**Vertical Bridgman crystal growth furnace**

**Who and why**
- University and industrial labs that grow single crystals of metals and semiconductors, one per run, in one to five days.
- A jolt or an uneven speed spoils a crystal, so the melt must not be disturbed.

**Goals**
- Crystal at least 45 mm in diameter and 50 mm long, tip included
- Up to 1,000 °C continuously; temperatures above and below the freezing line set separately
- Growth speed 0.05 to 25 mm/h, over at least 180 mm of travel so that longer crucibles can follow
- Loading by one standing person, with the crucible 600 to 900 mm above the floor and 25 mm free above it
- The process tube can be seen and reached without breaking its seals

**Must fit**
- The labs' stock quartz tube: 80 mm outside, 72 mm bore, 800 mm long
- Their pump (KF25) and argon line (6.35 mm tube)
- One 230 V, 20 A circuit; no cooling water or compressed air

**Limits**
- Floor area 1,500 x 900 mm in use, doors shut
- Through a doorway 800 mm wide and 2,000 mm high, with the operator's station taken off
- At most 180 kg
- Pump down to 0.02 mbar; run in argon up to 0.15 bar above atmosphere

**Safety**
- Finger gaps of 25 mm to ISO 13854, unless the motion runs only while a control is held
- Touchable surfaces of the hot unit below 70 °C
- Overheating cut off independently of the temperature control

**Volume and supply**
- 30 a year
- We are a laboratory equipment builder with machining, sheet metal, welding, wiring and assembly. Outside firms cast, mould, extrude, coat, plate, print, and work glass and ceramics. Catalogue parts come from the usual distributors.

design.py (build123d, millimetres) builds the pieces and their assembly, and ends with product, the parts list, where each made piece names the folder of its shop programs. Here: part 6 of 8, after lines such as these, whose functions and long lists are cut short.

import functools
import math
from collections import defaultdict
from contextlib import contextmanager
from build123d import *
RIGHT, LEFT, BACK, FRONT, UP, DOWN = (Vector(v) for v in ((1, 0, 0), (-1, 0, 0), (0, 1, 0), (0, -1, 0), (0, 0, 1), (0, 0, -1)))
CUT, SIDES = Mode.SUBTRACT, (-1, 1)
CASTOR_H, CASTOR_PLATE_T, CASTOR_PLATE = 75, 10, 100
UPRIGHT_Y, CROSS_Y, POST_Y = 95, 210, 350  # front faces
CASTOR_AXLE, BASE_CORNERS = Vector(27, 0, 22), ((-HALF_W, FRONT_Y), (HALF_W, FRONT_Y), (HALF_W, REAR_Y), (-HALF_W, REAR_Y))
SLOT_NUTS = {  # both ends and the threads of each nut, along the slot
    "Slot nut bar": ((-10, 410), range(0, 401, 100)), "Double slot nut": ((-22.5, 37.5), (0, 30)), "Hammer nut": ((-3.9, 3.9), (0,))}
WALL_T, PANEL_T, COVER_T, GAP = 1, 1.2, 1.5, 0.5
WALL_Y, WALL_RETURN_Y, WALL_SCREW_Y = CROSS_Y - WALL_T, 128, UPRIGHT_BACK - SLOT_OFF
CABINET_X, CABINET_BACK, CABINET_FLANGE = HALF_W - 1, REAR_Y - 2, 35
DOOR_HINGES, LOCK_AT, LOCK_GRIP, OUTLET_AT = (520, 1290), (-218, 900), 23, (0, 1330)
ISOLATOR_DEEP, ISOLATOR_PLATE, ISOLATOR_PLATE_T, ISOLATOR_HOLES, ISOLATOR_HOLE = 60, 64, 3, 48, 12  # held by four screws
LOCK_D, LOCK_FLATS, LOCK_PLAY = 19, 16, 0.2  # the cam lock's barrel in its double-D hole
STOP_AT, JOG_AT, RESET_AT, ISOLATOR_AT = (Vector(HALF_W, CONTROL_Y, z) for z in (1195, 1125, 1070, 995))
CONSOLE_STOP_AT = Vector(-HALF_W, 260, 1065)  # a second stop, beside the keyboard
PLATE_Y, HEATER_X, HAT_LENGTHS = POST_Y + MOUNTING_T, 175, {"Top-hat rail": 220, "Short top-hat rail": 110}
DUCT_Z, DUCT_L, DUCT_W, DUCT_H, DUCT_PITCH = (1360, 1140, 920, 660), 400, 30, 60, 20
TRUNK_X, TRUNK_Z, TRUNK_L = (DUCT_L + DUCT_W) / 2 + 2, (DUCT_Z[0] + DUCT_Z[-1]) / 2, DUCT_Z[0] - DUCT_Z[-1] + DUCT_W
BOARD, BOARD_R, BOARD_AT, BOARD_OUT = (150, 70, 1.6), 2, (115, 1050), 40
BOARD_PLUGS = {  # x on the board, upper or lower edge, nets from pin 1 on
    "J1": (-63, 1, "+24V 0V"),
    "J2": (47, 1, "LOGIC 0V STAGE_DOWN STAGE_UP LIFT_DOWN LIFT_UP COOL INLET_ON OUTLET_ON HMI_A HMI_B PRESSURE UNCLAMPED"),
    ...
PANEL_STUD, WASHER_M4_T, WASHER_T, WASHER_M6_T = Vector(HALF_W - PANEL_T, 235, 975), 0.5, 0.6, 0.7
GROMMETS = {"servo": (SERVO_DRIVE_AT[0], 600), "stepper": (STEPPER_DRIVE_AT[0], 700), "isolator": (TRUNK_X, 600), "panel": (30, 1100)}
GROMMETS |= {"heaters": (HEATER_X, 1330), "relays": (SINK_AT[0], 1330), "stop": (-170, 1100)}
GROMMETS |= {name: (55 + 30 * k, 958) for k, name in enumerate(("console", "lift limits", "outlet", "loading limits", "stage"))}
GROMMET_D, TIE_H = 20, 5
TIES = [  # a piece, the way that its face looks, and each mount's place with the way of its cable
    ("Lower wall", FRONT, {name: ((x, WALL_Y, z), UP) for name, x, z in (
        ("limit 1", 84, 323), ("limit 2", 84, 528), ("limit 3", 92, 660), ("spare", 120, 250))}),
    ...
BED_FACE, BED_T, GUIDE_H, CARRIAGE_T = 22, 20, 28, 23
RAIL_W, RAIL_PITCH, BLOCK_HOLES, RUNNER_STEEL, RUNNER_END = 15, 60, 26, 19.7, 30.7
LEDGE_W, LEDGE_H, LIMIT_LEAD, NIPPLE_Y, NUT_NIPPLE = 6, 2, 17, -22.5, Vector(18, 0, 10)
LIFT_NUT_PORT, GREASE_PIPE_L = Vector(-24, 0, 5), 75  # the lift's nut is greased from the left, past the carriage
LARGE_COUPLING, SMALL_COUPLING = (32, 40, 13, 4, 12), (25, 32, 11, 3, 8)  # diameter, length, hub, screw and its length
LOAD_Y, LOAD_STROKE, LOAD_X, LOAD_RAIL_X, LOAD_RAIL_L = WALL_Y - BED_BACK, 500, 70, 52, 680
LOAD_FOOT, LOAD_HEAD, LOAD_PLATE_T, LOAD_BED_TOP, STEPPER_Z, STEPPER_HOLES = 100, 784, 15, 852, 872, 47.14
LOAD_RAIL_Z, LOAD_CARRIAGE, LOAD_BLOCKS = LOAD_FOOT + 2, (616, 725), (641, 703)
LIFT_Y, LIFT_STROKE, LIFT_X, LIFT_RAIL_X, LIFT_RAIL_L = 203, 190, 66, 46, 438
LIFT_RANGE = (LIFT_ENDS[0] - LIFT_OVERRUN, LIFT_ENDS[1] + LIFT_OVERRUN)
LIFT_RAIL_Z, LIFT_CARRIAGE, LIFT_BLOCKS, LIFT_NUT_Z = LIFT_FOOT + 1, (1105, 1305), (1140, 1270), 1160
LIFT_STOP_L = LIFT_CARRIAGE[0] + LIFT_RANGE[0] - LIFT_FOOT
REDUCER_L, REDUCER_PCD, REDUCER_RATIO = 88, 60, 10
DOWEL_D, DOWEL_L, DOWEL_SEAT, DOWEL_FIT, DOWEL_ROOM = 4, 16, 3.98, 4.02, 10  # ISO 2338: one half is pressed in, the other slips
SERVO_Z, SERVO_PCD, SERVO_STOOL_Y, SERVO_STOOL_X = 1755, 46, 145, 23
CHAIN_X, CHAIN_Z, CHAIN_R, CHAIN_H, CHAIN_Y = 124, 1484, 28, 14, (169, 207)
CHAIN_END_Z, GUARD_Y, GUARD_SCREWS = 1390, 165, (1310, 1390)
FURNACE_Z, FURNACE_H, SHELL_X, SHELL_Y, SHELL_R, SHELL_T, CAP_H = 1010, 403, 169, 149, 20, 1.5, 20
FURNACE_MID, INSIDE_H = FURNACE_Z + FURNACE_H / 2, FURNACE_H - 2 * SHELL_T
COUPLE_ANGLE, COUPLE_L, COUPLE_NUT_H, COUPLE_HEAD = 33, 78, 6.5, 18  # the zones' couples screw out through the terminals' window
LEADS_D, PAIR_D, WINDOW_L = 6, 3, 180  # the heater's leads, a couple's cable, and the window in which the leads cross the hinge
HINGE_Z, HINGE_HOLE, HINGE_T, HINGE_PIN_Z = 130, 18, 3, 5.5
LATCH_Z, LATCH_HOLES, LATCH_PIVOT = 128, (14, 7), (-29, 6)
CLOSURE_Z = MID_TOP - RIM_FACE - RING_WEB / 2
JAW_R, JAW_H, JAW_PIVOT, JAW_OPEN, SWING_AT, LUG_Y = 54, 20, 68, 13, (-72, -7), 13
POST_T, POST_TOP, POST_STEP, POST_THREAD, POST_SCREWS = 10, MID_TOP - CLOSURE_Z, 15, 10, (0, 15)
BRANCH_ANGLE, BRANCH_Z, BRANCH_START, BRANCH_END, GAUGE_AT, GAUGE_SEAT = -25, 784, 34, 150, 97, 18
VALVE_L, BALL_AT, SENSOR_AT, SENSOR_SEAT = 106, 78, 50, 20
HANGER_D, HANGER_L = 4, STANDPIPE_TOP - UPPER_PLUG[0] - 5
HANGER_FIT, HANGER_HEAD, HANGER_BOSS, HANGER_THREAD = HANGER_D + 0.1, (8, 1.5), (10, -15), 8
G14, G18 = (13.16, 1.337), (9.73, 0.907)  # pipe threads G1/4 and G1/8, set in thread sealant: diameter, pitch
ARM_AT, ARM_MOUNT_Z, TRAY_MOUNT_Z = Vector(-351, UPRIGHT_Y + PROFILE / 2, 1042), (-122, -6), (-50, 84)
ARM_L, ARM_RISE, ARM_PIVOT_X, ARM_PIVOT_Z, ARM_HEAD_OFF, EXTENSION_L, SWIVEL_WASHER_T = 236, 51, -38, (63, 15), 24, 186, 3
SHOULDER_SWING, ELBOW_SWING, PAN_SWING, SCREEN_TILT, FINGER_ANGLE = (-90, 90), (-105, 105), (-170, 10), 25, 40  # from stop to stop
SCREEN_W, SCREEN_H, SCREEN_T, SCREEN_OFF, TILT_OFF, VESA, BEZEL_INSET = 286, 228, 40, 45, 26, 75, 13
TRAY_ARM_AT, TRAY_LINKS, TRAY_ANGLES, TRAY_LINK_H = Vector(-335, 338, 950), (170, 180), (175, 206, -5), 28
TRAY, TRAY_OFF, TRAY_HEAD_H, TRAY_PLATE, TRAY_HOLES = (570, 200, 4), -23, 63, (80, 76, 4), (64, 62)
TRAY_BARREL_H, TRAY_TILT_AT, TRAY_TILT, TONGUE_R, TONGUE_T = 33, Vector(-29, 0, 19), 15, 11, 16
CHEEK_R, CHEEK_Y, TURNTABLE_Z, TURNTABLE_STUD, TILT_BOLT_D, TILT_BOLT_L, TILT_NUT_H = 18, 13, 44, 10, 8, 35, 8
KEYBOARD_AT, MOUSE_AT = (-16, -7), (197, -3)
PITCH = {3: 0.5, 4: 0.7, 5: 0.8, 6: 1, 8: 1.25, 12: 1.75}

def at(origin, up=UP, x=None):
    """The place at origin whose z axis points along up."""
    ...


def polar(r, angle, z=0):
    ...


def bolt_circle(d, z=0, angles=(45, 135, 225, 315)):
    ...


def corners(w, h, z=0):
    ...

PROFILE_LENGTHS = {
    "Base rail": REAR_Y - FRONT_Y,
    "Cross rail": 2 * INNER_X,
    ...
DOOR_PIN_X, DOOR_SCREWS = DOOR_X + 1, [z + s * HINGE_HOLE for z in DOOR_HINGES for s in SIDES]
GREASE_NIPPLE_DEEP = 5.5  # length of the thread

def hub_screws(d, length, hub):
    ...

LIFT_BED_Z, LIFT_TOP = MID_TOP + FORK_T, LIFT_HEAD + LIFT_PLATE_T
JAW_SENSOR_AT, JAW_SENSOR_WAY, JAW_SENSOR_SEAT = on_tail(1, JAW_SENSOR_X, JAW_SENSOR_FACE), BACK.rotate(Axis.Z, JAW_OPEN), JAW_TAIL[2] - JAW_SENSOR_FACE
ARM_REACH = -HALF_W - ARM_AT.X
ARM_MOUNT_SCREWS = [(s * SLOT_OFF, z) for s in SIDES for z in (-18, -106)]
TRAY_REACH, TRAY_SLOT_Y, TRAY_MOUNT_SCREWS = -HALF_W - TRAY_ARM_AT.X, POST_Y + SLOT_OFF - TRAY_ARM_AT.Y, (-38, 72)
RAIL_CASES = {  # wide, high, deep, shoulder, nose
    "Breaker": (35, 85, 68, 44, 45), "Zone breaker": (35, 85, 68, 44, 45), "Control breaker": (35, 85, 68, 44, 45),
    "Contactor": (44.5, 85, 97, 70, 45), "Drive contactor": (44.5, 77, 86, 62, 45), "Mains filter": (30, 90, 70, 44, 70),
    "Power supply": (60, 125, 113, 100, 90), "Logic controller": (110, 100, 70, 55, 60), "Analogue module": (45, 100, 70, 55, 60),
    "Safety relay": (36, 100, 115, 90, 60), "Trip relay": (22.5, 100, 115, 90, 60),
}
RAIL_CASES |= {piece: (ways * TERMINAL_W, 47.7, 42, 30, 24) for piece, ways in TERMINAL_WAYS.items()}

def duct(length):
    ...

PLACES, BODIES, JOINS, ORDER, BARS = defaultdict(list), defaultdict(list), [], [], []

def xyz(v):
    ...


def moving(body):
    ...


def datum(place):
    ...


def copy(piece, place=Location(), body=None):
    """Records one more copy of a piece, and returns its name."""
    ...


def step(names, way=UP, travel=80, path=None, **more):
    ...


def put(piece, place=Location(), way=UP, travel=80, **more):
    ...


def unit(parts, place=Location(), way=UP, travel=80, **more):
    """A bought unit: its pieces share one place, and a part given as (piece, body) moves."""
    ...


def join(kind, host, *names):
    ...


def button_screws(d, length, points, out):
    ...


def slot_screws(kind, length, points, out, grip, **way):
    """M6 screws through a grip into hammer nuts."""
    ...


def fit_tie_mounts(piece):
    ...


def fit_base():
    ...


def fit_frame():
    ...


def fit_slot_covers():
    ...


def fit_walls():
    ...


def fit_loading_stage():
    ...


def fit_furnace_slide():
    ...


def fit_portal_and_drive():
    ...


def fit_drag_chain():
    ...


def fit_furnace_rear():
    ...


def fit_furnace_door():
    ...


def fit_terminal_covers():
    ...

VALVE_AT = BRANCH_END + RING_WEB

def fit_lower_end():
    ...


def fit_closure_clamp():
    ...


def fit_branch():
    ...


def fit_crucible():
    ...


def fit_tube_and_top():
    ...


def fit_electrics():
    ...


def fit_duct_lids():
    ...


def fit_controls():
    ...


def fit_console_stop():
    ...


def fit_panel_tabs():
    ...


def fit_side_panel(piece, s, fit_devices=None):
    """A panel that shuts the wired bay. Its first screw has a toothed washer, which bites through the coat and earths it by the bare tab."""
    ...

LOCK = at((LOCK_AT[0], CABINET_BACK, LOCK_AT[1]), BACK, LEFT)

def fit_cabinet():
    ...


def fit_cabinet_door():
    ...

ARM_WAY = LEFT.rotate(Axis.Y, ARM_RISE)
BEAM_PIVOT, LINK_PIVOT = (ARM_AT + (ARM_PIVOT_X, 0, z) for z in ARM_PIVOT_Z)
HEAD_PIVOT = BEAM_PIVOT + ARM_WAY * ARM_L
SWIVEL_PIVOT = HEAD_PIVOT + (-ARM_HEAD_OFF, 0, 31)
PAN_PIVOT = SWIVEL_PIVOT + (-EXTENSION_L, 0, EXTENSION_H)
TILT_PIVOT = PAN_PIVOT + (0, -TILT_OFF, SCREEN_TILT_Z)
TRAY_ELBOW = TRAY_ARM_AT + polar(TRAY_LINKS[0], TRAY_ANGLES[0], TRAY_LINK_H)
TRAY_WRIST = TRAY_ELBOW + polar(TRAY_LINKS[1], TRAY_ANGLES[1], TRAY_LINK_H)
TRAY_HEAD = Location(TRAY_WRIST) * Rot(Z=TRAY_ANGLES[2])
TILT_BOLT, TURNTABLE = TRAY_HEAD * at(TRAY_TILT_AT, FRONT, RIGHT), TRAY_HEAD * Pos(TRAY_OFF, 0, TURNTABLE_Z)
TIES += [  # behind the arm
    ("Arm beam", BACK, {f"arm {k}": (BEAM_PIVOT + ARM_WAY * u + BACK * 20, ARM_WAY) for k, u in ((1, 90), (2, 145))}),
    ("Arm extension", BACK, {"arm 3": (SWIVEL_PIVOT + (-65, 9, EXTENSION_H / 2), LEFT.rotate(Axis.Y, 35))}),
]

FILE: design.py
def fit_console():
    step([
        copy("Arm mount", Location(ARM_AT)),
        copy("Arm washer", Location(ARM_AT + DOWN * 2)),
        copy("Arm shoulder", Location(ARM_AT), "arm shoulder"),
        copy("Arm beam", at(BEAM_PIVOT, BACK.cross(ARM_WAY), ARM_WAY), "arm beam"),
        copy("Arm link", at(LINK_PIVOT, BACK.cross(ARM_WAY), ARM_WAY), "arm link"),
        copy("Arm head", Location(HEAD_PIVOT), "arm head"),
        copy("Swivel washer", Location(SWIVEL_PIVOT + DOWN * SWIVEL_WASHER_T), "arm head"),
        copy("Arm extension", Location(SWIVEL_PIVOT), "arm extension"),
        copy("Pan knuckle", Location(PAN_PIVOT), "screen pan"),
        copy("Arm plate", Location(TILT_PIVOT), "screen"),
    ], LEFT)
    for y, z in ARM_MOUNT_SCREWS:
        slot_screws("Hexagon bolt", 12, [ARM_AT + (ARM_REACH, y, z)], LEFT, 6, clear=2)
    for piece in ("Arm beam", "Arm extension"):
        with moving(piece.lower()):
            fit_tie_mounts(piece)
    with datum(at(TILT_PIVOT + (0, TILT_OFF - SCREEN_OFF, 0), FRONT, RIGHT)), moving("screen"):
        join("glue", *unit(["Panel computer", "Touch screen"]))
        button_screws(4, 8, corners(VESA, VESA, -3), DOWN)
    step([
        copy("Tray mount", Location(TRAY_ARM_AT)),
        copy("Inner tray link", Location(TRAY_ARM_AT) * Rot(Z=TRAY_ANGLES[0]), "inner tray link"),
        copy("Outer tray link", Location(TRAY_ELBOW) * Rot(Z=TRAY_ANGLES[1]), "outer tray link"),
        copy("Tray head", TRAY_HEAD, "tray head"),
        copy("Tilt clamp", TRAY_HEAD, "tray tilt"),
        copy("Tilt bolt", TILT_BOLT * Pos(Z=CHEEK_Y), "tray tilt"),
        copy("Tilt nut", TILT_BOLT * Pos(Z=-CHEEK_Y - TILT_NUT_H), "tray tilt"),
        copy("Tray plate", TURNTABLE, "tray"),
    ], LEFT)
    slot_screws("Button screw", 12, [TRAY_ARM_AT + (TRAY_REACH, TRAY_SLOT_Y, z) for z in TRAY_MOUNT_SCREWS], LEFT, 6)
    with datum(TRAY_HEAD * Pos(TRAY_OFF, 0, TRAY_HEAD_H)), moving("tray"):
        tray = put("Tray", travel=30)
        button_screws(4, 8, corners(*TRAY_HOLES, -TRAY_PLATE[2]), DOWN)
        join("rests", tray, put("Keyboard", Pos(*KEYBOARD_AT, TRAY[2]), UP, 30), put("Mouse", Pos(*MOUSE_AT, TRAY[2]), UP, 30))


def fit_machine():
    fit_base()
    fit_frame()
    fit_slot_covers()
    fit_walls()
    fit_loading_stage()
    fit_furnace_slide()
    fit_portal_and_drive()
    fit_drag_chain()
    fit_lower_end()
    fit_closure_clamp()
    fit_branch()
    fit_furnace_rear()
    fit_crucible()
    fit_tube_and_top()
    fit_furnace_door()
    fit_panel_tabs()
    fit_electrics()
    fit_duct_lids()
    fit_terminal_covers()
    fit_cabinet()
    fit_side_panel("Upper panel", -1, fit_console_stop)
    fit_console()
    fit_side_panel("Control panel", 1, fit_controls)
    for s in SIDES:
        fit_side_panel("Lower panel", s)
    fit_cabinet_door()


def copies(piece, shape):
    return [place * shape for place in PLACES[piece]]


# ---------------------------------------------------------------- Materials and bought parts

STEEL, STAINLESS, ALUMINIUM, BLACK = "steel", "stainless steel", "aluminium", "black plastic"
WHITE, BEIGE, BLUE, BLACK_PAINT, SILVER = "#eceef2 paint", "#c2ab9c paint", "#5f9fe0 paint", "#232326 paint", "#c9cbcc paint"
CAST_GREY = "#8b8d8c paint"

MADE = {  # (material, finish): pieces
    ("aluminium 6063-T6", ALUMINIUM): [*PROFILE_LENGTHS, "Angle bracket", "Panel tab", "Heat sink"],
    ("aluminium 6061-T6", ALUMINIUM): [
        "Castor plate", "Loading bed", "Loading foot", "Loading head", "Loading carriage", "Nut block", "Stepper stool", "Shelf", "Shelf rib",
        "Cap holder", "Tube fork", "Lift foot", "Lift head", "Head post", "Head plate", "Servo stool", "Coupling guard", "Hinge post", "Latch post", "Back post"],
    ("aluminium 6061-T6", "black anodised aluminium"): ["Lift bed", "Lift carriage", "Fork rib"],
    ("aluminium 5052-H32", ALUMINIUM): ["Slide cover", "Gear cover", "Chain guard", "Chain bracket", "Tray"],
    ("stainless steel 304", STAINLESS): [
        "Lower wall", "Left wall", "Right wall", "Rear liner", "Door liner", "Parting plate", "Window plate", "Handle", "Seal sleeve", "Spacer ring",
        "Lower flange", "Top flange", "Standpipe", "Outlet stub", "Top blank", "Bottom cap", "Pedestal socket", "Inlet stub", "Branch pipe",
        "KF weld flange", "Gauge boss", "Front jaw", "Rear jaw", "Clamp post", "Terminal rail"],
    ("steel DC01", WHITE): [
        "Lower panel", "Upper panel", "Control panel", "Left cabinet side", "Right cabinet side", "Cabinet door", "Inlet panel",
        "Cabinet floor", "Cabinet roof"],
    ("steel DC01", BEIGE): ["Rear shell", "Door shell", "Terminal cover"],
    ("steel DC01", BLUE): ["Cap plate", "Probe cap plate", "Cap band"],
    ("galvanised steel DX51D", "zinc steel"): ["Mounting plate", "Lock cam"],
    ("ceramic fibre board", "#f4f3ee ceramic"): [
        "Rear heater module", "Lower heater module", "Door heater module", "End collar", "Probe collar", "Baffle", "Lower plug", "Upper plug", "Seal plug"],
    ("ceramic Al2O3", "#f1ead8 ceramic"): ["Pedestal", "Lead sleeve", "Hanger sleeve"],
    ("quartz glass", "clear"): ["Quartz tube"],
    ("graphite", "#3a3a3c graphite"): ["Crucible", "Crucible seat"],
    ("PTFE", "white plastic"): ["Tube cushion"],
    ("molybdenum", STEEL): ["Plug hanger"],  # like the graphite, it is hot only under argon or vacuum
    ("FR4", "green plastic"): ["Interface board"],
}


def thread(male, d, pitch, start, way, length):
    return {"male": male, "d": d, "pitch": pitch, "from": xyz(start), "to": xyz(Vector(start) + way * length)}


def tapped(d, points, way, depth):
    return [thread(False, d, PITCH[d], p, way, depth) for p in points]


def hub_threads(size):
    return tapped(size[3], [(-0.5, y, z) for _, y, z in hub_screws(*size[:3])], LEFT, 0.3 * size[0])


RUNNER_THREADS = tapped(4, [(p.X, -GUIDE_H, p.Y) for p in corners(BLOCK_HOLES, BLOCK_HOLES)], BACK, 5.5)
RUNNER_THREADS += [thread(False, 4, 0.7, (0, NIPPLE_Y, s * RUNNER_END), DOWN * s, 6) for s in SIDES]
JOURNAL_THREAD = [thread(True, 12, 1, (0, 0, 42), DOWN, 13)]
THREADS = {
    **{piece: tapped(6, [(x, 0, 1.6) for x in threads], DOWN, 5.8) for piece, (_, threads) in SLOT_NUTS.items()},
    "Earthing screw": [thread(True, 6, 1, (0, 0, 1.4), UP, 23.6)],
    "Castor top": [thread(True, 12, 1.75, (0, 0, CASTOR_H), UP, CASTOR_PLATE_T - GAP)],
    "Loading runner": RUNNER_THREADS,
    "Lift runner": RUNNER_THREADS,
    "Runner nipple": [thread(True, 4, 0.7, (0, 0, 0), DOWN, 4)],
    "Nut nipple": [thread(True, 6, 1, (0, 0, 0), DOWN, 5.5)],
    "Loading nut": tapped(6, [NUT_NIPPLE], DOWN, 8),
    "Lift nut": tapped(6, [LIFT_NUT_PORT], RIGHT, 8),
    "Grease pipe": [thread(True, 6, 1, (0, 0, 0), DOWN, 5.5), *tapped(6, [(0, 0, GREASE_PIPE_L)], DOWN, 8)],
    "Angle nipple": [thread(True, 6, 1, (0, 0, -GREASE_NIPPLE_DEEP), UP, GREASE_NIPPLE_DEEP)],
    "Loading screw": JOURNAL_THREAD,
    "Lift screw": JOURNAL_THREAD,
    "Bearing lock nut": [thread(False, 12, 1, (0, 0, 0), UP, 8)],
    "Stepper coupling": hub_threads(LARGE_COUPLING),
    "Lift coupling": hub_threads(LARGE_COUPLING),
    "Servo coupling": hub_threads(SMALL_COUPLING),
    "Lift stop": [thread(True, 4, 0.7, (0, 0, 0), DOWN, 8), *tapped(4, [(0, 0, LIFT_STOP_L)], DOWN, 8)],
    "Reducer case": tapped(5, bolt_circle(REDUCER_PCD), DOWN, 12),
    "Drag chain": tapped(4, [(CHAIN_R + CHAIN_H / 2, 0, CHAIN_END_Z + s * 8 - CHAIN_Z) for s in SIDES], LEFT, 8),
    "Shell thermostat": [thread(True, 4, 0.7, (0, 0, 0), DOWN, 6)],
    **dict.fromkeys(("Weld nut", "Cap weld nut"), tapped(8, [(0, 0, 0)], UP, COUPLE_NUT_H)),
    **dict.fromkeys(("Zone thermocouple", "Lower trip couple", "Trip thermocouple"), [thread(True, 8, PITCH[8], (0, 0, 0), UP, COUPLE_NUT_H)]),
    "Jaw pin": [thread(True, 6, 1, (0, 0, POST_STEP), UP, 11)],
    "Jaw sensor": [thread(True, 5, 0.5, (0, 0, 0), UP, JAW_SENSOR_SEAT)],
    "Guard standoff": tapped(4, [(0, 0, 0)], UP, WALL_Y - GUARD_Y - COVER_T),
    "Latch base": tapped(4, [(-LATCH_HOLES[0], s * LATCH_HOLES[1]) for s in SIDES], UP, 7),
    "Latch keeper": tapped(4, [(LATCH_HOLES[0], s * LATCH_HOLES[1]) for s in SIDES], UP, 5),
    "Swing bolt": [thread(True, 6, 1, (0, 45, 0), FRONT, 30)],
    "Clamp knob": tapped(6, [(0, 0, 0)], UP, 26),
    "Top blank": tapped(HANGER_D, [(0, 0, HANGER_BOSS[1])], UP, HANGER_THREAD),
    "Plug hanger": [thread(True, HANGER_D, PITCH[HANGER_D], (0, 0, HANGER_L), DOWN, HANGER_THREAD + 2)],
    "Probe gland": [thread(True, *G18, (0, 0, 0), UP, 8)],
    "Pressure sensor": [thread(True, *G18, (0, 0, 0), DOWN, 8)],
    "Pump valve body": [thread(False, *G18, (0, SENSOR_SEAT, SENSOR_AT), FRONT, 10)],
    "Relief valve": [thread(True, *G14, (0, 0, 0), DOWN, 10)],
    "Gauge stem": [thread(True, *G14, (0, 0, 0), DOWN, 11)],
    "Panel computer": tapped(4, corners(VESA, VESA), UP, 8),
    "Tilt bolt": [thread(True, TILT_BOLT_D, PITCH[TILT_BOLT_D], (0, 0, -TILT_BOLT_L), UP, 12)],
    "Tilt nut": tapped(TILT_BOLT_D, [(0, 0, 0)], UP, TILT_NUT_H),
    "Board standoff": tapped(3, [(0, 0, 0)], UP, BOARD_OUT),
    **{f"{switch} body": [thread(True, 22, 1, (0, 0, 0), DOWN, 13)] for switch in ("Stop button", "Jog switch", "Reset button")},
    "Isolator contacts": tapped(4, corners(ISOLATOR_HOLES, ISOLATOR_HOLES, -PANEL_T), DOWN, 10 - PANEL_T),
    "Switch nut": [thread(False, 22, 1, (0, 0, 0), UP, 6)],
    "Gland M20": [thread(True, 20, 1.5, (0, 0, 0), DOWN, 9)],
    "Reducing gland M20": [thread(True, 20, 1.5, (0, 0, 0), DOWN, 9)],
    "Gland M16": [thread(True, 16, 1.5, (0, 0, 0), DOWN, 9)],
    "Wide gland M16": [thread(True, 16, 1.5, (0, 0, 0), DOWN, 9)],
    "Reducing gland M16": [thread(True, 16, 1.5, (0, 0, 0), DOWN, 9)],
    "Gland nut M20": [thread(False, 20, 1.5, (0, 0, 0), UP, 6)],
    "Gland nut M16": [thread(False, 16, 1.5, (0, 0, 0), UP, 5)],
    "Lock body": [thread(True, LOCK_D, 1, (0, 0, 0), DOWN, 20)],
    "Lock plug": tapped(4, [(0, 0, -LOCK_GRIP - 1.8)], UP, 10),
    "Lock nut": [thread(False, LOCK_D, 1, (0, 0, 0), UP, 4)],
}

BOUGHT = {  # as sold: (piece, material, finish, grams) of each part
    "hammer nut for slot 8, M6": [("Hammer nut", STEEL, "zinc steel", 3.2)],
    "double slot nut for slot 8, 60 long, 2 x M6 at 30": [("Double slot nut", STEEL, "zinc steel", 33)],
    "slot nut bar for slot 8, 420 long, 5 x M6 at 100": [("Slot nut bar", STEEL, "zinc steel", 245)],
    "set screw ISO 4029 M6 x 25, cup point": [("Earthing screw", STEEL, "zinc steel", 4.6)],
    "end cap for profile 60 x 60": [("End cap", "PA6", BLACK, 12)],
    "die-cast corner gusset 60 x 60 x 28": [("Gusset", ALUMINIUM, ALUMINIUM, 60)],
    "levelling castor 40, stem M12, 250 kg a set": [
        ("Castor top", STEEL, "zinc steel", 150), ("Castor body", ALUMINIUM, "#e9e6dc paint", 250), ("Castor wheel", "PA6", BLACK, 45),
        ("Castor foot", "rubber NBR", "black rubber", 25), ("Castor thumb wheel", "PA6", "#5a2622 plastic", 15)],
    "profile rail guide size 15, 680 long, two blocks": [("Loading rail", STEEL, STEEL, 986), ("Loading runner", STEEL, STEEL, 180)],
    "profile rail guide size 15, 438 long, two blocks": [("Lift rail", STEEL, STEEL, 635), ("Lift runner", STEEL, STEEL, 180)],
    "lead screw Tr16 x 4 with flanged nut, ends machined": [("Loading screw", STEEL, STEEL, 920), ("Loading nut", "bronze", "brass", 200)],
    "ball screw 16 x 4 with flanged nut, ends machined": [("Lift screw", STEEL, STEEL, 680), ("Lift nut", STEEL, STEEL, 170)],
    "fixed screw support FK12, paired angular bearings": [
        ("Fixed bearing housing", STEEL, "blackened steel", 200), ("Fixed bearing inner", STEEL, STEEL, 40)],
    "bearing lock nut M12 x 1": [("Bearing lock nut", STEEL, "blackened steel", 13)],
    "ball bearing 6000 2RS": [("End bearing outer", STEEL, STEEL, 12), ("End bearing inner", STEEL, STEEL, 7)],
    "shaft circlip DIN 471 10 x 1, groove 9.6 x 1.1": [("Shaft circlip", "spring steel", "blackened spring steel", 0.4)],
    "bore circlip DIN 472 26 x 1.2, groove 27.2 x 1.3": [("Bore circlip", "spring steel", "blackened spring steel", 1.6)],
    "grease nipple M4, straight": [("Runner nipple", "brass", "nickel", 1)],
    "grease nipple M6, DIN 71412 A, straight": [("Nut nipple", STEEL, "zinc steel", 3.1)],
    "grease nipple M6, DIN 71412 B, 45 degrees": [("Angle nipple", "zinc steel", "zinc steel", 6.1)],
    "grease nipple extension M6 x 75": [("Grease pipe", "brass", "nickel", 40)],
    "bellows coupling 32 x 40, bores 10 and 8": [("Stepper coupling", ALUMINIUM, ALUMINIUM, 58)],
    "bellows coupling 32 x 40, bores 10 and 10": [("Lift coupling", ALUMINIUM, ALUMINIUM, 58)],
    "bellows coupling 25 x 32, bores 8 and 8": [("Servo coupling", ALUMINIUM, ALUMINIUM, 30)],
    "stepper motor NEMA 23 x 56, 1.2 N m, 2.8 A": [("Stepper case", STEEL, BLACK_PAINT, 670), ("Stepper shaft", STEEL, STEEL, 30)],
    "servo motor 40 mm, 230 V 50 W, 0.16 N m, with brake and encoder": [("Servo case", STEEL, BLACK_PAINT, 450), ("Servo shaft", STEEL, STEEL, 30)],
    "planetary reducer size 60, 10:1, shaft input": [
        ("Reducer case", STEEL, ALUMINIUM, 1050), ("Reducer input", STEEL, STEEL, 30), ("Reducer output", STEEL, STEEL, 45)],
    "inductive limit sensor 24 V, flat, range 5 mm": [("Limit sensor", "PBT", BLACK, 12)],
    "inductive sensor M5 x 0.5 x 25, 24 V, range 1.5 mm, with lock nut": [("Jaw sensor", STAINLESS, STAINLESS, 4)],
    "polyurethane buffer ring 42 x 27 x 16": [("Loading buffer", "rubber PU", "#c9c33a plastic", 15)],
    "polyurethane spring 18, 60 Shore A, free length 20, 40 N/mm": [("Cap spring", "rubber PU", "#b9722c plastic", 5)],
    "steel hexagon standoff M4 x 20, stud M4 x 8": [("Lift stop", STEEL, "zinc steel", 6.7)],
    "drag chain 14 x 38, radius 28, with end links": [("Drag chain", "PA6", BLACK, 110), ("Chain end link", "PA6", BLACK, 6)],
    "hexagon standoff M4 x 42.5": [("Guard standoff", "brass", "nickel", 15)],
    "butt hinge 56 x 60, stainless": [("Hinge fixed leaf", STAINLESS, STAINLESS, 55), ("Hinge moving leaf", STAINLESS, STAINLESS, 42)],
    "toggle latch 52 x 32, stainless": [("Latch base", STAINLESS, STAINLESS, 25), ("Latch lever", STAINLESS, "chrome", 28)],
    "keeper for toggle latch": [("Latch keeper", STAINLESS, STAINLESS, 12)],
    "heating coil FeCrAl 1.3 mm, 115 V 1000 W": [("Heating coil", "kanthal FeCrAl", "#6b6660 paint", 113)],
    "porcelain terminal with two pinch screws, one pole, 24 A, 350 C": [("Coil terminal", "porcelain", "white paint", 11)],
    "steatite spacer 10 x 4.3 x 3": [("Ceramic spacer", "ceramic steatite", "#f1ead8 paint", 0.5)],
    "PTFE grommet edging for 1 mm sheet, 375 long": [("Window edging", "PTFE", "white plastic", 3.5)],
    "PTFE snap bush for a 13 hole in 1.5 mm sheet": [("Cap bush", "PTFE", "white plastic", 0.7)],
    "coded magnetic safety switch 36 x 26 x 13, two channels, 24 V 0.25 A, 125 C, with PTFE cable": [("Door switch", STAINLESS, STAINLESS, 55)],
    "coded magnet 36 x 26 x 13 for a safety switch": [("Door magnet", STAINLESS, STAINLESS, 55)],
    "bimetal thermostat with stud M4, opens at 70 C, 24 V 2 A, with PTFE leads": [("Shell thermostat", "brass", "nickel", 12)],
    "alumina rod 3 x 228": [("Coil keeper", "ceramic Al2O3", "#f1ead8 paint", 6.2)],
    "weld nut DIN 929 M8, stainless": [("Weld nut", "stainless steel 304", STAINLESS, 5.6)],
    "weld nut DIN 929 M8, steel": [("Cap weld nut", STEEL, "blackened steel", 5.6)],
    "axial fan 60 x 60 x 25, 24 V 3 W, 56 m3/h": [("Shell fan", "PBT", BLACK, 66)],
    "Micro-Fit panel connector, two poles, snap-in, with PTFE leads": [("Fan socket", "PA66", BLACK, 1)],
    "wire finger guard 60, holes 50 x 50": [("Fan guard", STEEL, "chrome", 11)],
    "porcelain terminal block, four poles, 1.5 mm2, 350 C": [("Junction block", "porcelain", "white paint", 24)],
    "P-clip 6, stainless": [("Lead clip", STAINLESS, STAINLESS, 4)],
    "P-clip 3, stainless": [("Couple clip", STAINLESS, STAINLESS, 3)],
    "toothed washer DIN 6797 A 4.3": [("Toothed washer M4", "spring steel", "zinc steel", 0.1)],
    "toothed washer DIN 6797 A 5.3": [("Toothed washer", "spring steel", "zinc steel", 0.2)],
    "toothed washer DIN 6797 A 6.4": [("Toothed washer M6", "spring steel", "zinc steel", 0.3)],
    "thermocouple type K in alumina, 5 x 78, with screw-in terminal head M8": [("Zone thermocouple", "ceramic Al2O3", "#f1ead8 paint", 20)],
    "thermocouple type N in alumina, 5 x 78, with screw-in terminal head M8": [("Lower trip couple", "ceramic Al2O3", "#f1ead8 paint", 20)],
    "thermocouple type N in alumina, 5 x 125, with screw-in head M8 and ceramic plug": [
        ("Trip sheath", "ceramic Al2O3", "#f1ead8 paint", 9), ("Trip thermocouple", STAINLESS, "blackened steel", 14),
        ("Trip plug", "ceramic steatite", "#c9793c paint", 9)],
    "mineral-insulated thermocouple type K, 3 x 595, Ni-Cr-Si sheath for 1250 C, with plug": [
        ("Crucible thermocouple", "nickel alloy NiCr14Si", STAINLESS, 28), ("Crucible plug", "PA6", "#ece63c plastic", 18)],
    "compression gland G1/8 for a 3 mm probe": [("Probe gland", STAINLESS, STAINLESS, 35)],
    "O-ring 79 x 5, silicone": [("Tube O-ring", "silicone", "#b5482f rubber", 6.3)],
    "centring ring 76 with O-ring 80 x 5, FKM": [("Closure ring", STAINLESS, STAINLESS, 44), ("Closure O-ring", "rubber FKM", "black rubber", 10)],
    "centring ring KF25 with O-ring, FKM": [("KF ring", STAINLESS, STAINLESS, 7.6), ("KF seal", "rubber FKM", "black rubber", 3.8)],
    "clamp KF25 with wing nut, stainless": [("KF clamp half", STAINLESS, STAINLESS, 31), ("KF clamp bolt", STAINLESS, STAINLESS, 12)],
    "eye bolt M6 x 45, stainless": [("Swing bolt", STAINLESS, STAINLESS, 12)],
    "star knob 36, M6": [("Clamp knob", "PA6", BLACK, 22)],
    "shoulder screw ISO 7379 8 x 30, M6, stainless": [("Jaw pin", STAINLESS, STAINLESS, 19)],
    "grooved pin with neck DIN 1469 C 4 x 16, stainless": [("Spring anchor", STAINLESS, STAINLESS, 1.5)],
    "extension spring 1 x 9, free length 33, 0.95 N/mm, stainless": [("Jaw spring", "stainless spring steel", STAINLESS, 3.2)],
    "compound gauge 63, -1 to 1.5 bar, G1/4": [
        ("Gauge stem", STAINLESS, STAINLESS, 25), ("Gauge case", STAINLESS, STAINLESS, 95), ("Gauge dial", ALUMINIUM, "white paint", 5),
        ("Gauge pointer", ALUMINIUM, BLACK_PAINT, 0.4), ("Gauge window", "glass", "clear", 9)],
    "vacuum ball valve KF25 with gauge port G1/8": [
        ("Pump valve body", STAINLESS, STAINLESS, 560), ("Pump valve ball", STAINLESS, STAINLESS, 60), ("Pump valve lever", "PA6", "#23307a plastic", 14)],
    "pressure transmitter -1 to 1 bar, 24 V, 4 to 20 mA, G1/8": [("Pressure sensor", STAINLESS, "#8d9296 paint", 60)],
    "vacuum-tight relief valve G1/4, set to 0.25 bar, FKM seat": [("Relief valve", STAINLESS, STAINLESS, 58)],
    "solenoid valve 2/2, 24 V 8 W, ferrule fittings 6.35": [
        ("Gas valve body", "brass", "nickel", 220), ("Gas valve core", STAINLESS, STAINLESS, 35), ("Gas valve coil", "PA6", BLACK, 180)],
    "gas-spring monitor arm with friction pivots, VESA 75": [
        ("Arm mount", ALUMINIUM, BLACK_PAINT, 420), ("Arm washer", ALUMINIUM, ALUMINIUM, 17), ("Arm shoulder", ALUMINIUM, BLACK_PAINT, 330),
        ("Arm beam", ALUMINIUM, BLACK_PAINT, 380), ("Arm link", ALUMINIUM, BLACK_PAINT, 170), ("Arm head", ALUMINIUM, BLACK_PAINT, 170),
        ("Swivel washer", ALUMINIUM, ALUMINIUM, 5), ("Arm extension", ALUMINIUM, BLACK_PAINT, 280), ("Pan knuckle", ALUMINIUM, BLACK_PAINT, 80),
        ("Arm plate", STEEL, BLACK_PAINT, 220)],
    "panel computer 12 inch with touch screen, 24 V 30 W": [("Panel computer", "ABS", "#202023 plastic", 2000), ("Touch screen", "glass", "#dbe6fb paint", 95)],
    "keyboard arm with three friction pivots, tilt clamp and turntable": [
        ("Tray mount", ALUMINIUM, SILVER, 160), ("Inner tray link", ALUMINIUM, SILVER, 190), ("Outer tray link", ALUMINIUM, SILVER, 200),
        ("Tray head", ALUMINIUM, SILVER, 80), ("Tilt clamp", ALUMINIUM, CAST_GREY, 50), ("Tilt bolt", STEEL, "zinc steel", 22),
        ("Tilt nut", STEEL, "zinc steel", 6), ("Tray plate", ALUMINIUM, CAST_GREY, 110)],
    "compact wireless keyboard": [("Keyboard", "ABS", "#3c3e40 plastic", 350)],
    "wireless mouse": [("Mouse", "ABS", "#2c2e30 plastic", 75)],
    "top-hat rail 35 x 7.5 x 220": [("Top-hat rail", STEEL, "zinc steel", 76)],
    "top-hat rail 35 x 7.5 x 110": [("Short top-hat rail", STEEL, "zinc steel", 38)],
    "slotted wire duct 30 x 60 x 400": [("Wire duct", "PVC", "grey plastic", 90)],
    "wire duct 30 x 60 x 730": [("Trunk duct", "PVC", "grey plastic", 210)],
    "duct lid 30 x 400": [("Duct lid", "PVC", "grey plastic", 27)],
    "duct lid 30 x 730": [("Trunk lid", "PVC", "grey plastic", 50)],
    "hexagon standoff M3 x 40": [("Board standoff", "brass", "nickel", 7)],
    "self-adhesive EPDM foam strip 10 x 5.5": [("Door seal", "foam", "black rubber", 8)],
    "circuit breaker two-pole C20, 230 V": [("Breaker", "PA6", "light grey plastic", 230)],
    "circuit breaker two-pole B10, 230 V": [("Zone breaker", "PA6", "light grey plastic", 230)],
    "circuit breaker two-pole C4, 230 V": [("Control breaker", "PA6", "light grey plastic", 230)],

    "contactor 25 A, coil 24 V": [("Contactor", "PA6", "dark grey plastic", 254)],
    "contactor 9 A, coil 24 V": [("Drive contactor", "PA6", "dark grey plastic", 210)],
    "rail mains filter 230 V 6 A": [("Mains filter", ALUMINIUM, ALUMINIUM, 160)],
    "rail power supply 230 V to 24 V, 7.5 A": [("Power supply", ALUMINIUM, ALUMINIUM, 650)],
    "logic controller 24 V with two pulse outputs and a relay output": [("Logic controller", "ABS", "dark grey plastic", 415)],
    "analogue module for a couple and 4 to 20 mA": [("Analogue module", "ABS", "dark grey plastic", 180)],
    "safety relay 24 V, two inputs of two channels, monitored reset": [("Safety relay", "PA6", "yellow plastic", 193)],
    "temperature limiter 24 V, two couple inputs, latching": [("Trip relay", "PA6", "light grey plastic", 170)],
    "rail terminal block 4 mm2 32 A, L N PE": [("Supply terminals", "PA6", "grey plastic", 30)],
    "rail terminal block 4 mm2, six bridged earth ways": [("Earth terminals", "PA6", "#a8c43a plastic", 70)],
    "rail terminal block 4 mm2 32 A, four ways and earth": [("Heater terminals", "PA6", "grey plastic", 48)],
    "rail terminal block 4 mm2 32 A, two bridged groups of three": [("Control terminals", "PA6", "grey plastic", 58)],
    "solid-state relay 230 V 25 A": [("Solid-state relay", "PBT", BLACK, 103)],
    "servo drive 230 V 100 W": [("Servo drive", "ABS", "dark grey plastic", 800)],
    "stepper drive 24 V 3 A": [("Stepper drive", ALUMINIUM, BLACK_PAINT, 230)],
    "programme temperature controller 48 x 48, 24 V, with alarm relay": [("Temperature controller", "ABS", BLACK, 116)],
    "panel clamp for a controller 48 x 48": [("Controller clamp", "PA6", "white plastic", 8)],
    "emergency stop button 22, latching": [("Stop button body", "PA6", "yellow plastic", 22), ("Stop button head", "PA6", "red plastic", 18)],
    "isolator handle with plate 64 x 64, four screws on 48": [("Isolator body", "PA6", "yellow plastic", 16), ("Isolator knob", "PA6", "red plastic", 16)],
    "selector switch 22, three positions, spring return": [("Jog switch body", "PA6", BLACK, 15), ("Jog switch knob", "PA6", BLACK, 7)],
    "push button 22, momentary": [("Reset button body", "PA6", BLACK, 15), ("Reset button head", "PA6", "blue plastic", 3)],
    "contact block for 22 mm operators, 2 NC, 24 V 3 A": [("Opening contacts", "PA6", "dark grey plastic", 28)],
    "contact block for 22 mm operators, 2 NO, 24 V 3 A": [("Closing contacts", "PA6", "dark grey plastic", 28)],
    "load-break switch two-pole 230 V 32 A, four M4 on 48": [("Isolator contacts", "PA6", "light grey plastic", 140)],
    "panel nut M22 x 1": [("Switch nut", "PA6", BLACK, 2)],
    "filter fan 148, 230 V 20 W, 55 m3/h": [("Filter fan", "ABS", "light grey plastic", 800)],
    "outlet filter 148": [("Outlet filter", "ABS", "light grey plastic", 200)],
    "cable gland M20 x 1.5": [("Gland M20", "PA6", BLACK, 11)],
    "brass cable gland M20 x 1.5 with silicone reducing seal, 6 to 10": [("Reducing gland M20", "brass", "nickel", 32)],
    "brass cable gland M16 x 1.5 with silicone reducing seal, 4 to 7": [("Reducing gland M16", "brass", "nickel", 22)],
    "cable gland M16 x 1.5": [("Gland M16", "PA6", BLACK, 7)],
    "cable gland M16 x 1.5, 5 to 10": [("Wide gland M16", "PA6", BLACK, 7)],
    "lock nut M20 x 1.5": [("Gland nut M20", "PA6", BLACK, 2)],
    "lock nut M16 x 1.5": [("Gland nut M16", "PA6", BLACK, 1.3)],
    "EPDM cable grommet 26 x 7, bore 15": [("Grommet", "rubber EPDM", "black rubber", 2.4)],
    "adhesive cable tie mount 20 x 20": [("Tie mount", "PA6", "white plastic", 1)],
    "cam lock 19 x 20, 16 across its flats": [("Lock body", "zinc", "chrome", 28), ("Lock plug", "zinc", "chrome", 22)],
    "lock nut M19 x 1": [("Lock nut", STEEL, "zinc steel", 5)],
}
STANDARDS = {"Cap screw": "ISO4762", "Button screw": "ISO7380", "Hexagon bolt": "ISO4017", "Nut": "ISO4032"}


def list_of_pieces():
    stock = {"Swing pin": f"ISO2338 4x{JAW_H}", "Dowel": f"ISO2338 {DOWEL_D}x{DOWEL_L}"}
    stock |= {"Clinch nut": "CLINCH M5", "Clinch nut M3": "CLINCH M3", "Earth stud": "STUD M5x12"}
    pieces = {name: {"bought": sold_as} for name, sold_as in stock.items()}
    for (material, finish), names in MADE.items():
        pieces |= {name: {"folder": name.lower().replace(" ", "_"), "material": material, "finish": finish} for name in names}
    for sold_as, parts in BOUGHT.items():
        pieces |= {name: {"bought": sold_as, "material": material, "finish": finish, "grams": grams} for name, material, finish, grams in parts}
    for name in PLACES.keys() - pieces.keys():
        kind, size = name.rsplit(" ", 1)
        if kind == "Slot cover":
            pieces[name] = {"bought": f"cover strip for slot 8, cut to {size}", "material": "PVC", "finish": BLACK, "grams": round(0.022 * int(size), 1)}
        else:
            pieces[name] = {"bought": f"{STANDARDS[kind]} {size}", "finish": STAINLESS}
    for name in ("Shaft circlip", "Bore circlip", "Drag chain"):
        pieces[name]["flexible"] = True
    for name, threads in THREADS.items():
        pieces[name]["threads"] = threads
    return {name: pieces[name] for name in PLACES}


# ---------------------------------------------------------------- Motion

KNOB_TURNS, SWING_OPEN, LATCH_OPEN, DOOR_OPEN = 5, 80, 60, 100
KNOB_SLACK = {"clamp knob": 360 * KNOB_TURNS}
BOLT_ASIDE = KNOB_SLACK | {"swing bolt": SWING_OPEN}
JAWS_OPEN = {"front jaw": JAW_OPEN, "rear jaw": JAW_OPEN}
LATCHES_OPEN = {"upper latch": LATCH_OPEN, "lower latch": LATCH_OPEN}
INNER_SWING, OUTER_SWING, ALL_ROUND = (-92, 82), (-140, 70), (-180, 180)
LINKS_IN_LINE, TRAY_ASIDE = {"outer tray link": TRAY_ANGLES[0] - TRAY_ANGLES[1]}, {"inner tray link": -30}
HEAD_IN_LINE = {"tray head": TRAY_ANGLES[1] - TRAY_ANGLES[2] - 180}
TRAY_ALONG, TRAY_ACROSS = HEAD_IN_LINE | {"arm shoulder": 90}, LINKS_IN_LINE | HEAD_IN_LINE | {"tray": -90, "furnace lift": 100}
KEYBOARD_FORWARD = {"inner tray link": 55, "outer tray link": -20, "tray": -75, "arm shoulder": -35, "screen pan": -10}


def joint(name, kind, on, moves, origin, axis, span=None, **more):
    return {"name": name, "type": kind, "on": on, "moves": moves, "at": xyz(origin), "axis": xyz(axis), **({"range": list(span)} if span else {}), **more}


def hinge(body, on, origin, axis, span=None, **more):
    return joint(body, "hinge", on, body, origin, axis, span, **more)


def castor_joints():
    for k, place in enumerate(PLACES["Castor body"], 1):
        yield hinge(f"castor {k}", "frame", place.position + UP * CASTOR_H, UP)
        yield hinge(f"wheel {k}", f"castor {k}", (place * Location(CASTOR_AXLE)).position, place.y_axis.direction)


def console_joints():
    """Every pivot of both arms stays where it is set by friction."""
    def pivot(body, on, origin, axis, span, *pair, **more):
        return hinge(body, on, origin, axis, span, holds_by=[f"{piece}-1" for piece in pair], **more)

    return [
        pivot("arm shoulder", "frame", ARM_AT, UP, SHOULDER_SWING, "Arm mount", "Arm shoulder", after=TRAY_ASIDE),
        pivot("arm beam", "arm shoulder", BEAM_PIVOT, FRONT, (0, 70), "Arm shoulder", "Arm beam", after={"arm shoulder": 30}),
        hinge("arm link", "arm shoulder", LINK_PIVOT, FRONT),
        hinge("arm head", "arm beam", HEAD_PIVOT, BACK),
        pivot("arm extension", "arm head", SWIVEL_PIVOT, UP, ELBOW_SWING, "Arm head", "Arm extension"),
        pivot("screen pan", "arm extension", PAN_PIVOT, UP, PAN_SWING, "Arm extension", "Pan knuckle"),
        pivot("screen", "screen pan", TILT_PIVOT, LEFT, (-SCREEN_TILT, SCREEN_TILT), "Pan knuckle", "Arm plate"),
        # The keyboard arm's upright pivots have no stops: each link swings from the cabinet behind it to the monitor arm in front.
        pivot("inner tray link", "frame", TRAY_ARM_AT, UP, INNER_SWING, "Tray mount", "Inner tray link", after=TRAY_ACROSS),
        pivot("outer tray link", "inner tray link", TRAY_ELBOW, UP, OUTER_SWING, "Inner tray link", "Outer tray link", after=TRAY_ALONG),
        pivot("tray head", "outer tray link", TRAY_WRIST, UP, ALL_ROUND, "Outer tray link", "Tray head", after=LINKS_IN_LINE),
        pivot("tray tilt", "tray head", TILT_BOLT.position, TILT_BOLT.z_axis.direction, (-TRAY_TILT, TRAY_TILT), "Tray head", "Tilt clamp"),
        pivot("tray", "tray tilt", TURNTABLE.position, UP, ALL_ROUND, "Tilt clamp", "Tray plate", after=LINKS_IN_LINE),
    ]


def console_stops():
    for name, swing, *pair in (
        ("arm shoulder", SHOULDER_SWING, "Arm shoulder-1", "Arm mount-1"), ("arm extension", ELBOW_SWING, "Arm extension-1", "Arm head-1"),
        ("screen pan", PAN_SWING, "Pan knuckle-1", "Arm extension-1"), ("screen", (-SCREEN_TILT, SCREEN_TILT), "Arm plate-1", "Pan knuckle-1"),
        ("tray tilt", (-TRAY_TILT, TRAY_TILT), "Tilt clamp-1", "Tray head-1"),
    ):
        yield from ({"joint": name, "at": angle, "between": pair} for angle in swing)


def list_of_joints():
    latch = Vector(-SHELL_X - LATCH_PIVOT[1], LATCH_PIVOT[0], FURNACE_MID)
    return [
        joint("furnace lift", "slide", "frame", "furnace", (0, LIFT_Y, LIFT_NUT_Z), UP, LIFT_RANGE),
        hinge("lift screw", "frame", (0, LIFT_Y, LIFT_TOP), UP),
        hinge("servo rotor", "frame", (0, LIFT_Y, SERVO_Z), UP),
        joint("loading stage", "slide", "frame", "stage", (0, LOAD_Y, LOAD_CARRIAGE[0]), UP, (-LOAD_STROKE, 0), after=BOLT_ASIDE | JAWS_OPEN),
        hinge("loading screw", "frame", (0, LOAD_Y, LOAD_HEAD), UP),
        hinge("furnace door", "furnace", (SHELL_X + HINGE_PIN_Z, 0, FURNACE_MID), UP, (0, 131), after=LATCHES_OPEN, holds_by="hand"),
        # Each latch stays shut by going past centre; its link is drawn as one with the lever
        hinge("upper latch", "furnace door", latch + UP * LATCH_Z, UP, (0, LATCH_OPEN), holds_by=["Latch base-1", "Latch lever-1"]),
        hinge("lower latch", "furnace door", latch + DOWN * LATCH_Z, UP, (0, LATCH_OPEN), holds_by=["Latch base-2", "Latch lever-2"]),
        # The spring draws both jaws open against the post's finger, where their lips clear the cap's rim by 3.9.
        hinge("front jaw", "frame", (JAW_PIVOT, 0, CLOSURE_Z), UP, (0, JAW_OPEN), after=BOLT_ASIDE),
        hinge("rear jaw", "frame", (JAW_PIVOT, 0, CLOSURE_Z), DOWN, (0, JAW_OPEN), after=BOLT_ASIDE),
        hinge("swing bolt", "front jaw", (*SWING_AT, CLOSURE_Z), UP, (0, 186), after=KNOB_SLACK, holds_by="hand"),
        joint("clamp knob", "screw", "swing bolt", "clamp knob", (SWING_AT[0], LUG_Y, CLOSURE_Z), BACK, (0, 360 * 26), pitch=1, comes_out=True),
        hinge("pump valve", "stage", polar(VALVE_AT + BALL_AT, BRANCH_ANGLE, BRANCH_Z), DOWN, (0, 90), holds_by=["Pump valve body-1", "Pump valve ball-1"]),
        hinge("cabinet door", "frame", (DOOR_PIN_X, CABINET_BACK + HINGE_PIN_Z, LOCK_AT[1]), DOWN, (0, 110), after={"cabinet lock": 90}, holds_by="hand"),
        hinge("cabinet lock", "cabinet door", LOCK.position, BACK, (0, 90), holds_by=["Lock body-1", "Lock plug-1"]),
        *console_joints(),
        joint("console stop", "slide", "frame", "console stop", CONSOLE_STOP_AT, RIGHT, (0, 4), holds_by=["Stop button body-1", "Stop button head-1"]),
        joint("stop button", "slide", "frame", "stop button", STOP_AT, LEFT, (0, 4), holds_by=["Stop button body-2", "Stop button head-2"]),
        joint("reset button", "slide", "frame", "reset button", RESET_AT, LEFT, (0, 4), holds_by=["Reset button body-1", "Reset button head-1"]),
        hinge("jog switch", "frame", JOG_AT, RIGHT, (-45, 45), holds_by=["Jog switch body-1", "Jog switch knob-1"]),
        hinge("isolator", "frame", ISOLATOR_AT, RIGHT, (0, 90), holds_by=["Isolator body-1", "Isolator knob-1"]),
        *castor_joints(),
    ]


# ---------------------------------------------------------------- Wiring

POWER_Y, SIGNAL_Y = PLATE_Y + 22, PLATE_Y + 45  # mains lie deep in the ducts and 24 V near their lids
EARTH, ZONE_CONTROLLERS = "green-yellow", {"upper": 1, "lower": 2}


def name_at(piece, origin):
    gaps = [(place.position - Vector(origin)).length for place in PLACES[piece]]
    return f"{piece}-{gaps.index(min(gaps)) + 1}"


def end(on, by, origin, out, row=None, **more):
    return {"on": on, "by": by, "at": xyz(origin), "out": xyz(Vector(out).normalized()), **({"row": xyz(row)} if row else {}), **more}


def clamps(on, origin, out, names, pitch, row=LEFT, by="ferrule"):
    """Named screw clamps in a row; a slash starts a second row below the first."""
    rows, pins = [line.split() for line in names.split("/")], {}
    for j, line in enumerate(rows):
        pins |= {name: xyz(Vector(origin) + (row * (k - (len(line) - 1) / 2) + DOWN * (j - (len(rows) - 1) / 2)) * pitch) for k, name in enumerate(line)}
    return end(on, by, origin, out, pins=pins)


def rail_clamps(name, out, y, names, pitch, aside=0):
    piece, k = name.rsplit("-", 1)
    x, _, z = PLACES[piece][int(k) - 1].position
    return clamps(name, out * RAIL_CASES[piece][1] / 2 + (x + aside, y, z), out, names, pitch)


def earth_ring(seat, axis, out):
    return end(name_at("Earth stud", seat), "ring M5", seat + axis * WASHER_T, out, axis)


def board_plug(ref):
    return {"board": "Interface board-1", "ref": ref, "out": xyz(UP * BOARD_PLUGS[ref][1]), "fitted_in_place": True, "keyed": "coding pegs"}


def hold(origin, along, **holder):
    return {**holder, "at": xyz(origin), "along": xyz(Vector(along).normalized())}


def ties(d, cable_name):
    """The ties of a cable that is d across."""
    return {
        name: hold(Vector(p) + out * (TIE_H + d / 2), way, tie=name_at("Tie mount", p))
        for _, out, mounts in TIES for name, (p, way) in mounts.items() if name.startswith(cable_name)}


def in_gland(size, seat, out, kind="Gland"):
    return hold(seat + out * 10, -out, by=name_at(f"{kind} M{size}", seat))


def behind_plate(grommet):
    x, z = GROMMETS[grommet]
    return hold((x, PLATE_Y + 6, z), BACK)


def to_plate(grommet):
    x, z = GROMMETS[grommet]
    return [[x, POST_Y - 30, z], [x, POST_Y - 5, z]]


def dressed(*via, **more):
    """A run that is bent by hand along its points."""
    stops = [item for stop in via[:-1] for item in ([stop, 0] if isinstance(stop, str) else [xyz(stop)])]
    return {"via": [*stops, via[-1]], "dressed": True, **more}


def service_loop(start, length, through, finish, **cover):
    """Slack that lets a panel stand 120 off its seat while its clamps are tightened."""
    return {"via": [start, length, *map(xyz, through), finish], **cover}


def cable(kind, d, start, finish, cores, amps):
    """cores: the colour of each net, or its pins at both ends and its colour."""
    rows = [[net, *(core if isinstance(core, tuple) else (str(k), str(k), core)), amps] for k, (net, core) in enumerate(cores.items(), 1)]
    return {"kind": kind, "d": d, "from": start, "to": finish, "cores": rows}


def wires(size, amps, *lines):
    """Each line names a net and the pins that it links in turn."""
    return [[net, a, b, size, amps] for net, *pins in map(str.split, lines) for a, b in zip(pins, pins[1:])]


def twisted(area, d, colours, amps, start, finish, *lines):
    """Cores that are twisted together between two ends; each line names a net and its pin at both."""
    cores = [[*line.split(), colour, amps] for line, colour in zip(lines, colours)]
    return {"kind": f"{len(lines)}x{area} twisted cable", "d": d, "from": start, "to": finish, "cores": cores}


def couple_cable(kind, start, finish, pins="12"):  # colours to IEC 60584-3
    colours = ({"K": "green", "N": "pink"}[kind], "white")
    cores = {f"{start.upper()}_TC{sign}": (own, pin, colour) for sign, own, pin, colour in zip("+-", "12", pins, colours)}
    return cable(f"2x0.22 PTFE type {kind} flex extension cable", PAIR_D, start, finish, cores, 0)


class Loom:
    """Single wires, dressed from each clamp into the nearest duct and along the ducts to the trunk on one side."""

    def __init__(self, name, side, y, sweep, ends, holds):
        self.side, self.y, self.sweep, self.ends, self.holds, self.runs = side, y, sweep, ends, holds, []
        self.harness = {"name": name, "after": "Interface board-1", "ends": ends, "holds": holds, "runs": self.runs}

    def start(self, name):
        """Where the free length starts."""
        item = (self.ends | self.holds)[name]
        if "board" in item:
            x, edge, _ = BOARD_PLUGS[item["ref"]]
            return Vector(BOARD_AT[0] - x, self.y, BOARD_AT[1] + edge * (BOARD[1] / 2 + 10))
        return Vector(item["at"]) + Vector(item.get("out", (0, 0, 0))) * (5 if item.get("by") == "ferrule" else 11)

    def dress(self, via, duct=None):
        first, *_, last = via
        inside = duct and all("duct" in name for name in (first, last)) and (self.start(first) - self.start(last)).length > 2 * DUCT_PITCH
        self.runs.append(dressed(*via, **({"in": duct} if inside else {} if duct else {"cover": "ties"})))

    def gather(self, duct, along, branches):
        """Joins branches, in their order along a duct, into one; returns how it starts."""
        via, *others = sorted(branches, key=lambda branch: branch[-1].dot(along))
        for branch in others:
            breakout = branch[-1] + along * self.sweep
            name = f"{duct} at {breakout.dot(along):.0f}"
            if name not in self.holds:
                self.holds[name] = hold(breakout, along)
                self.dress([*via, name], duct)
            self.dress([*branch, name], duct)
            via = [name]
        return via

    def lay(self, names, others=(), beyond=None):
        """Leads the named ends and other branches to the trunk; beyond is a branch at the trunk's lower mouth."""
        branches, trunk = list(others), f"Trunk duct-{SIDES.index(self.side) + 1}"
        for name in names:
            start, way = self.start(name), self.ends[name]["out"][2]
            z = min((z for z in DUCT_Z if (z - start.Z) * way > 0), key=lambda z: abs(z - start.Z))
            slot = Vector((start.X // DUCT_PITCH + 0.5) * DUCT_PITCH, self.y, z)
            branches.append([name, slot + DOWN * way * self.sweep, slot])
        bundles = [
            [*self.gather(f"Wire duct-{k}", RIGHT * self.side, inside), Vector(self.side * TRUNK_X, self.y, z)]
            for k, z in enumerate(DUCT_Z, 1) if (inside := [branch for branch in branches if branch[-1].Z == z])]
        last = beyond or bundles.pop()
        self.dress(self.gather(trunk, DOWN, bundles) + last[::-1], trunk)
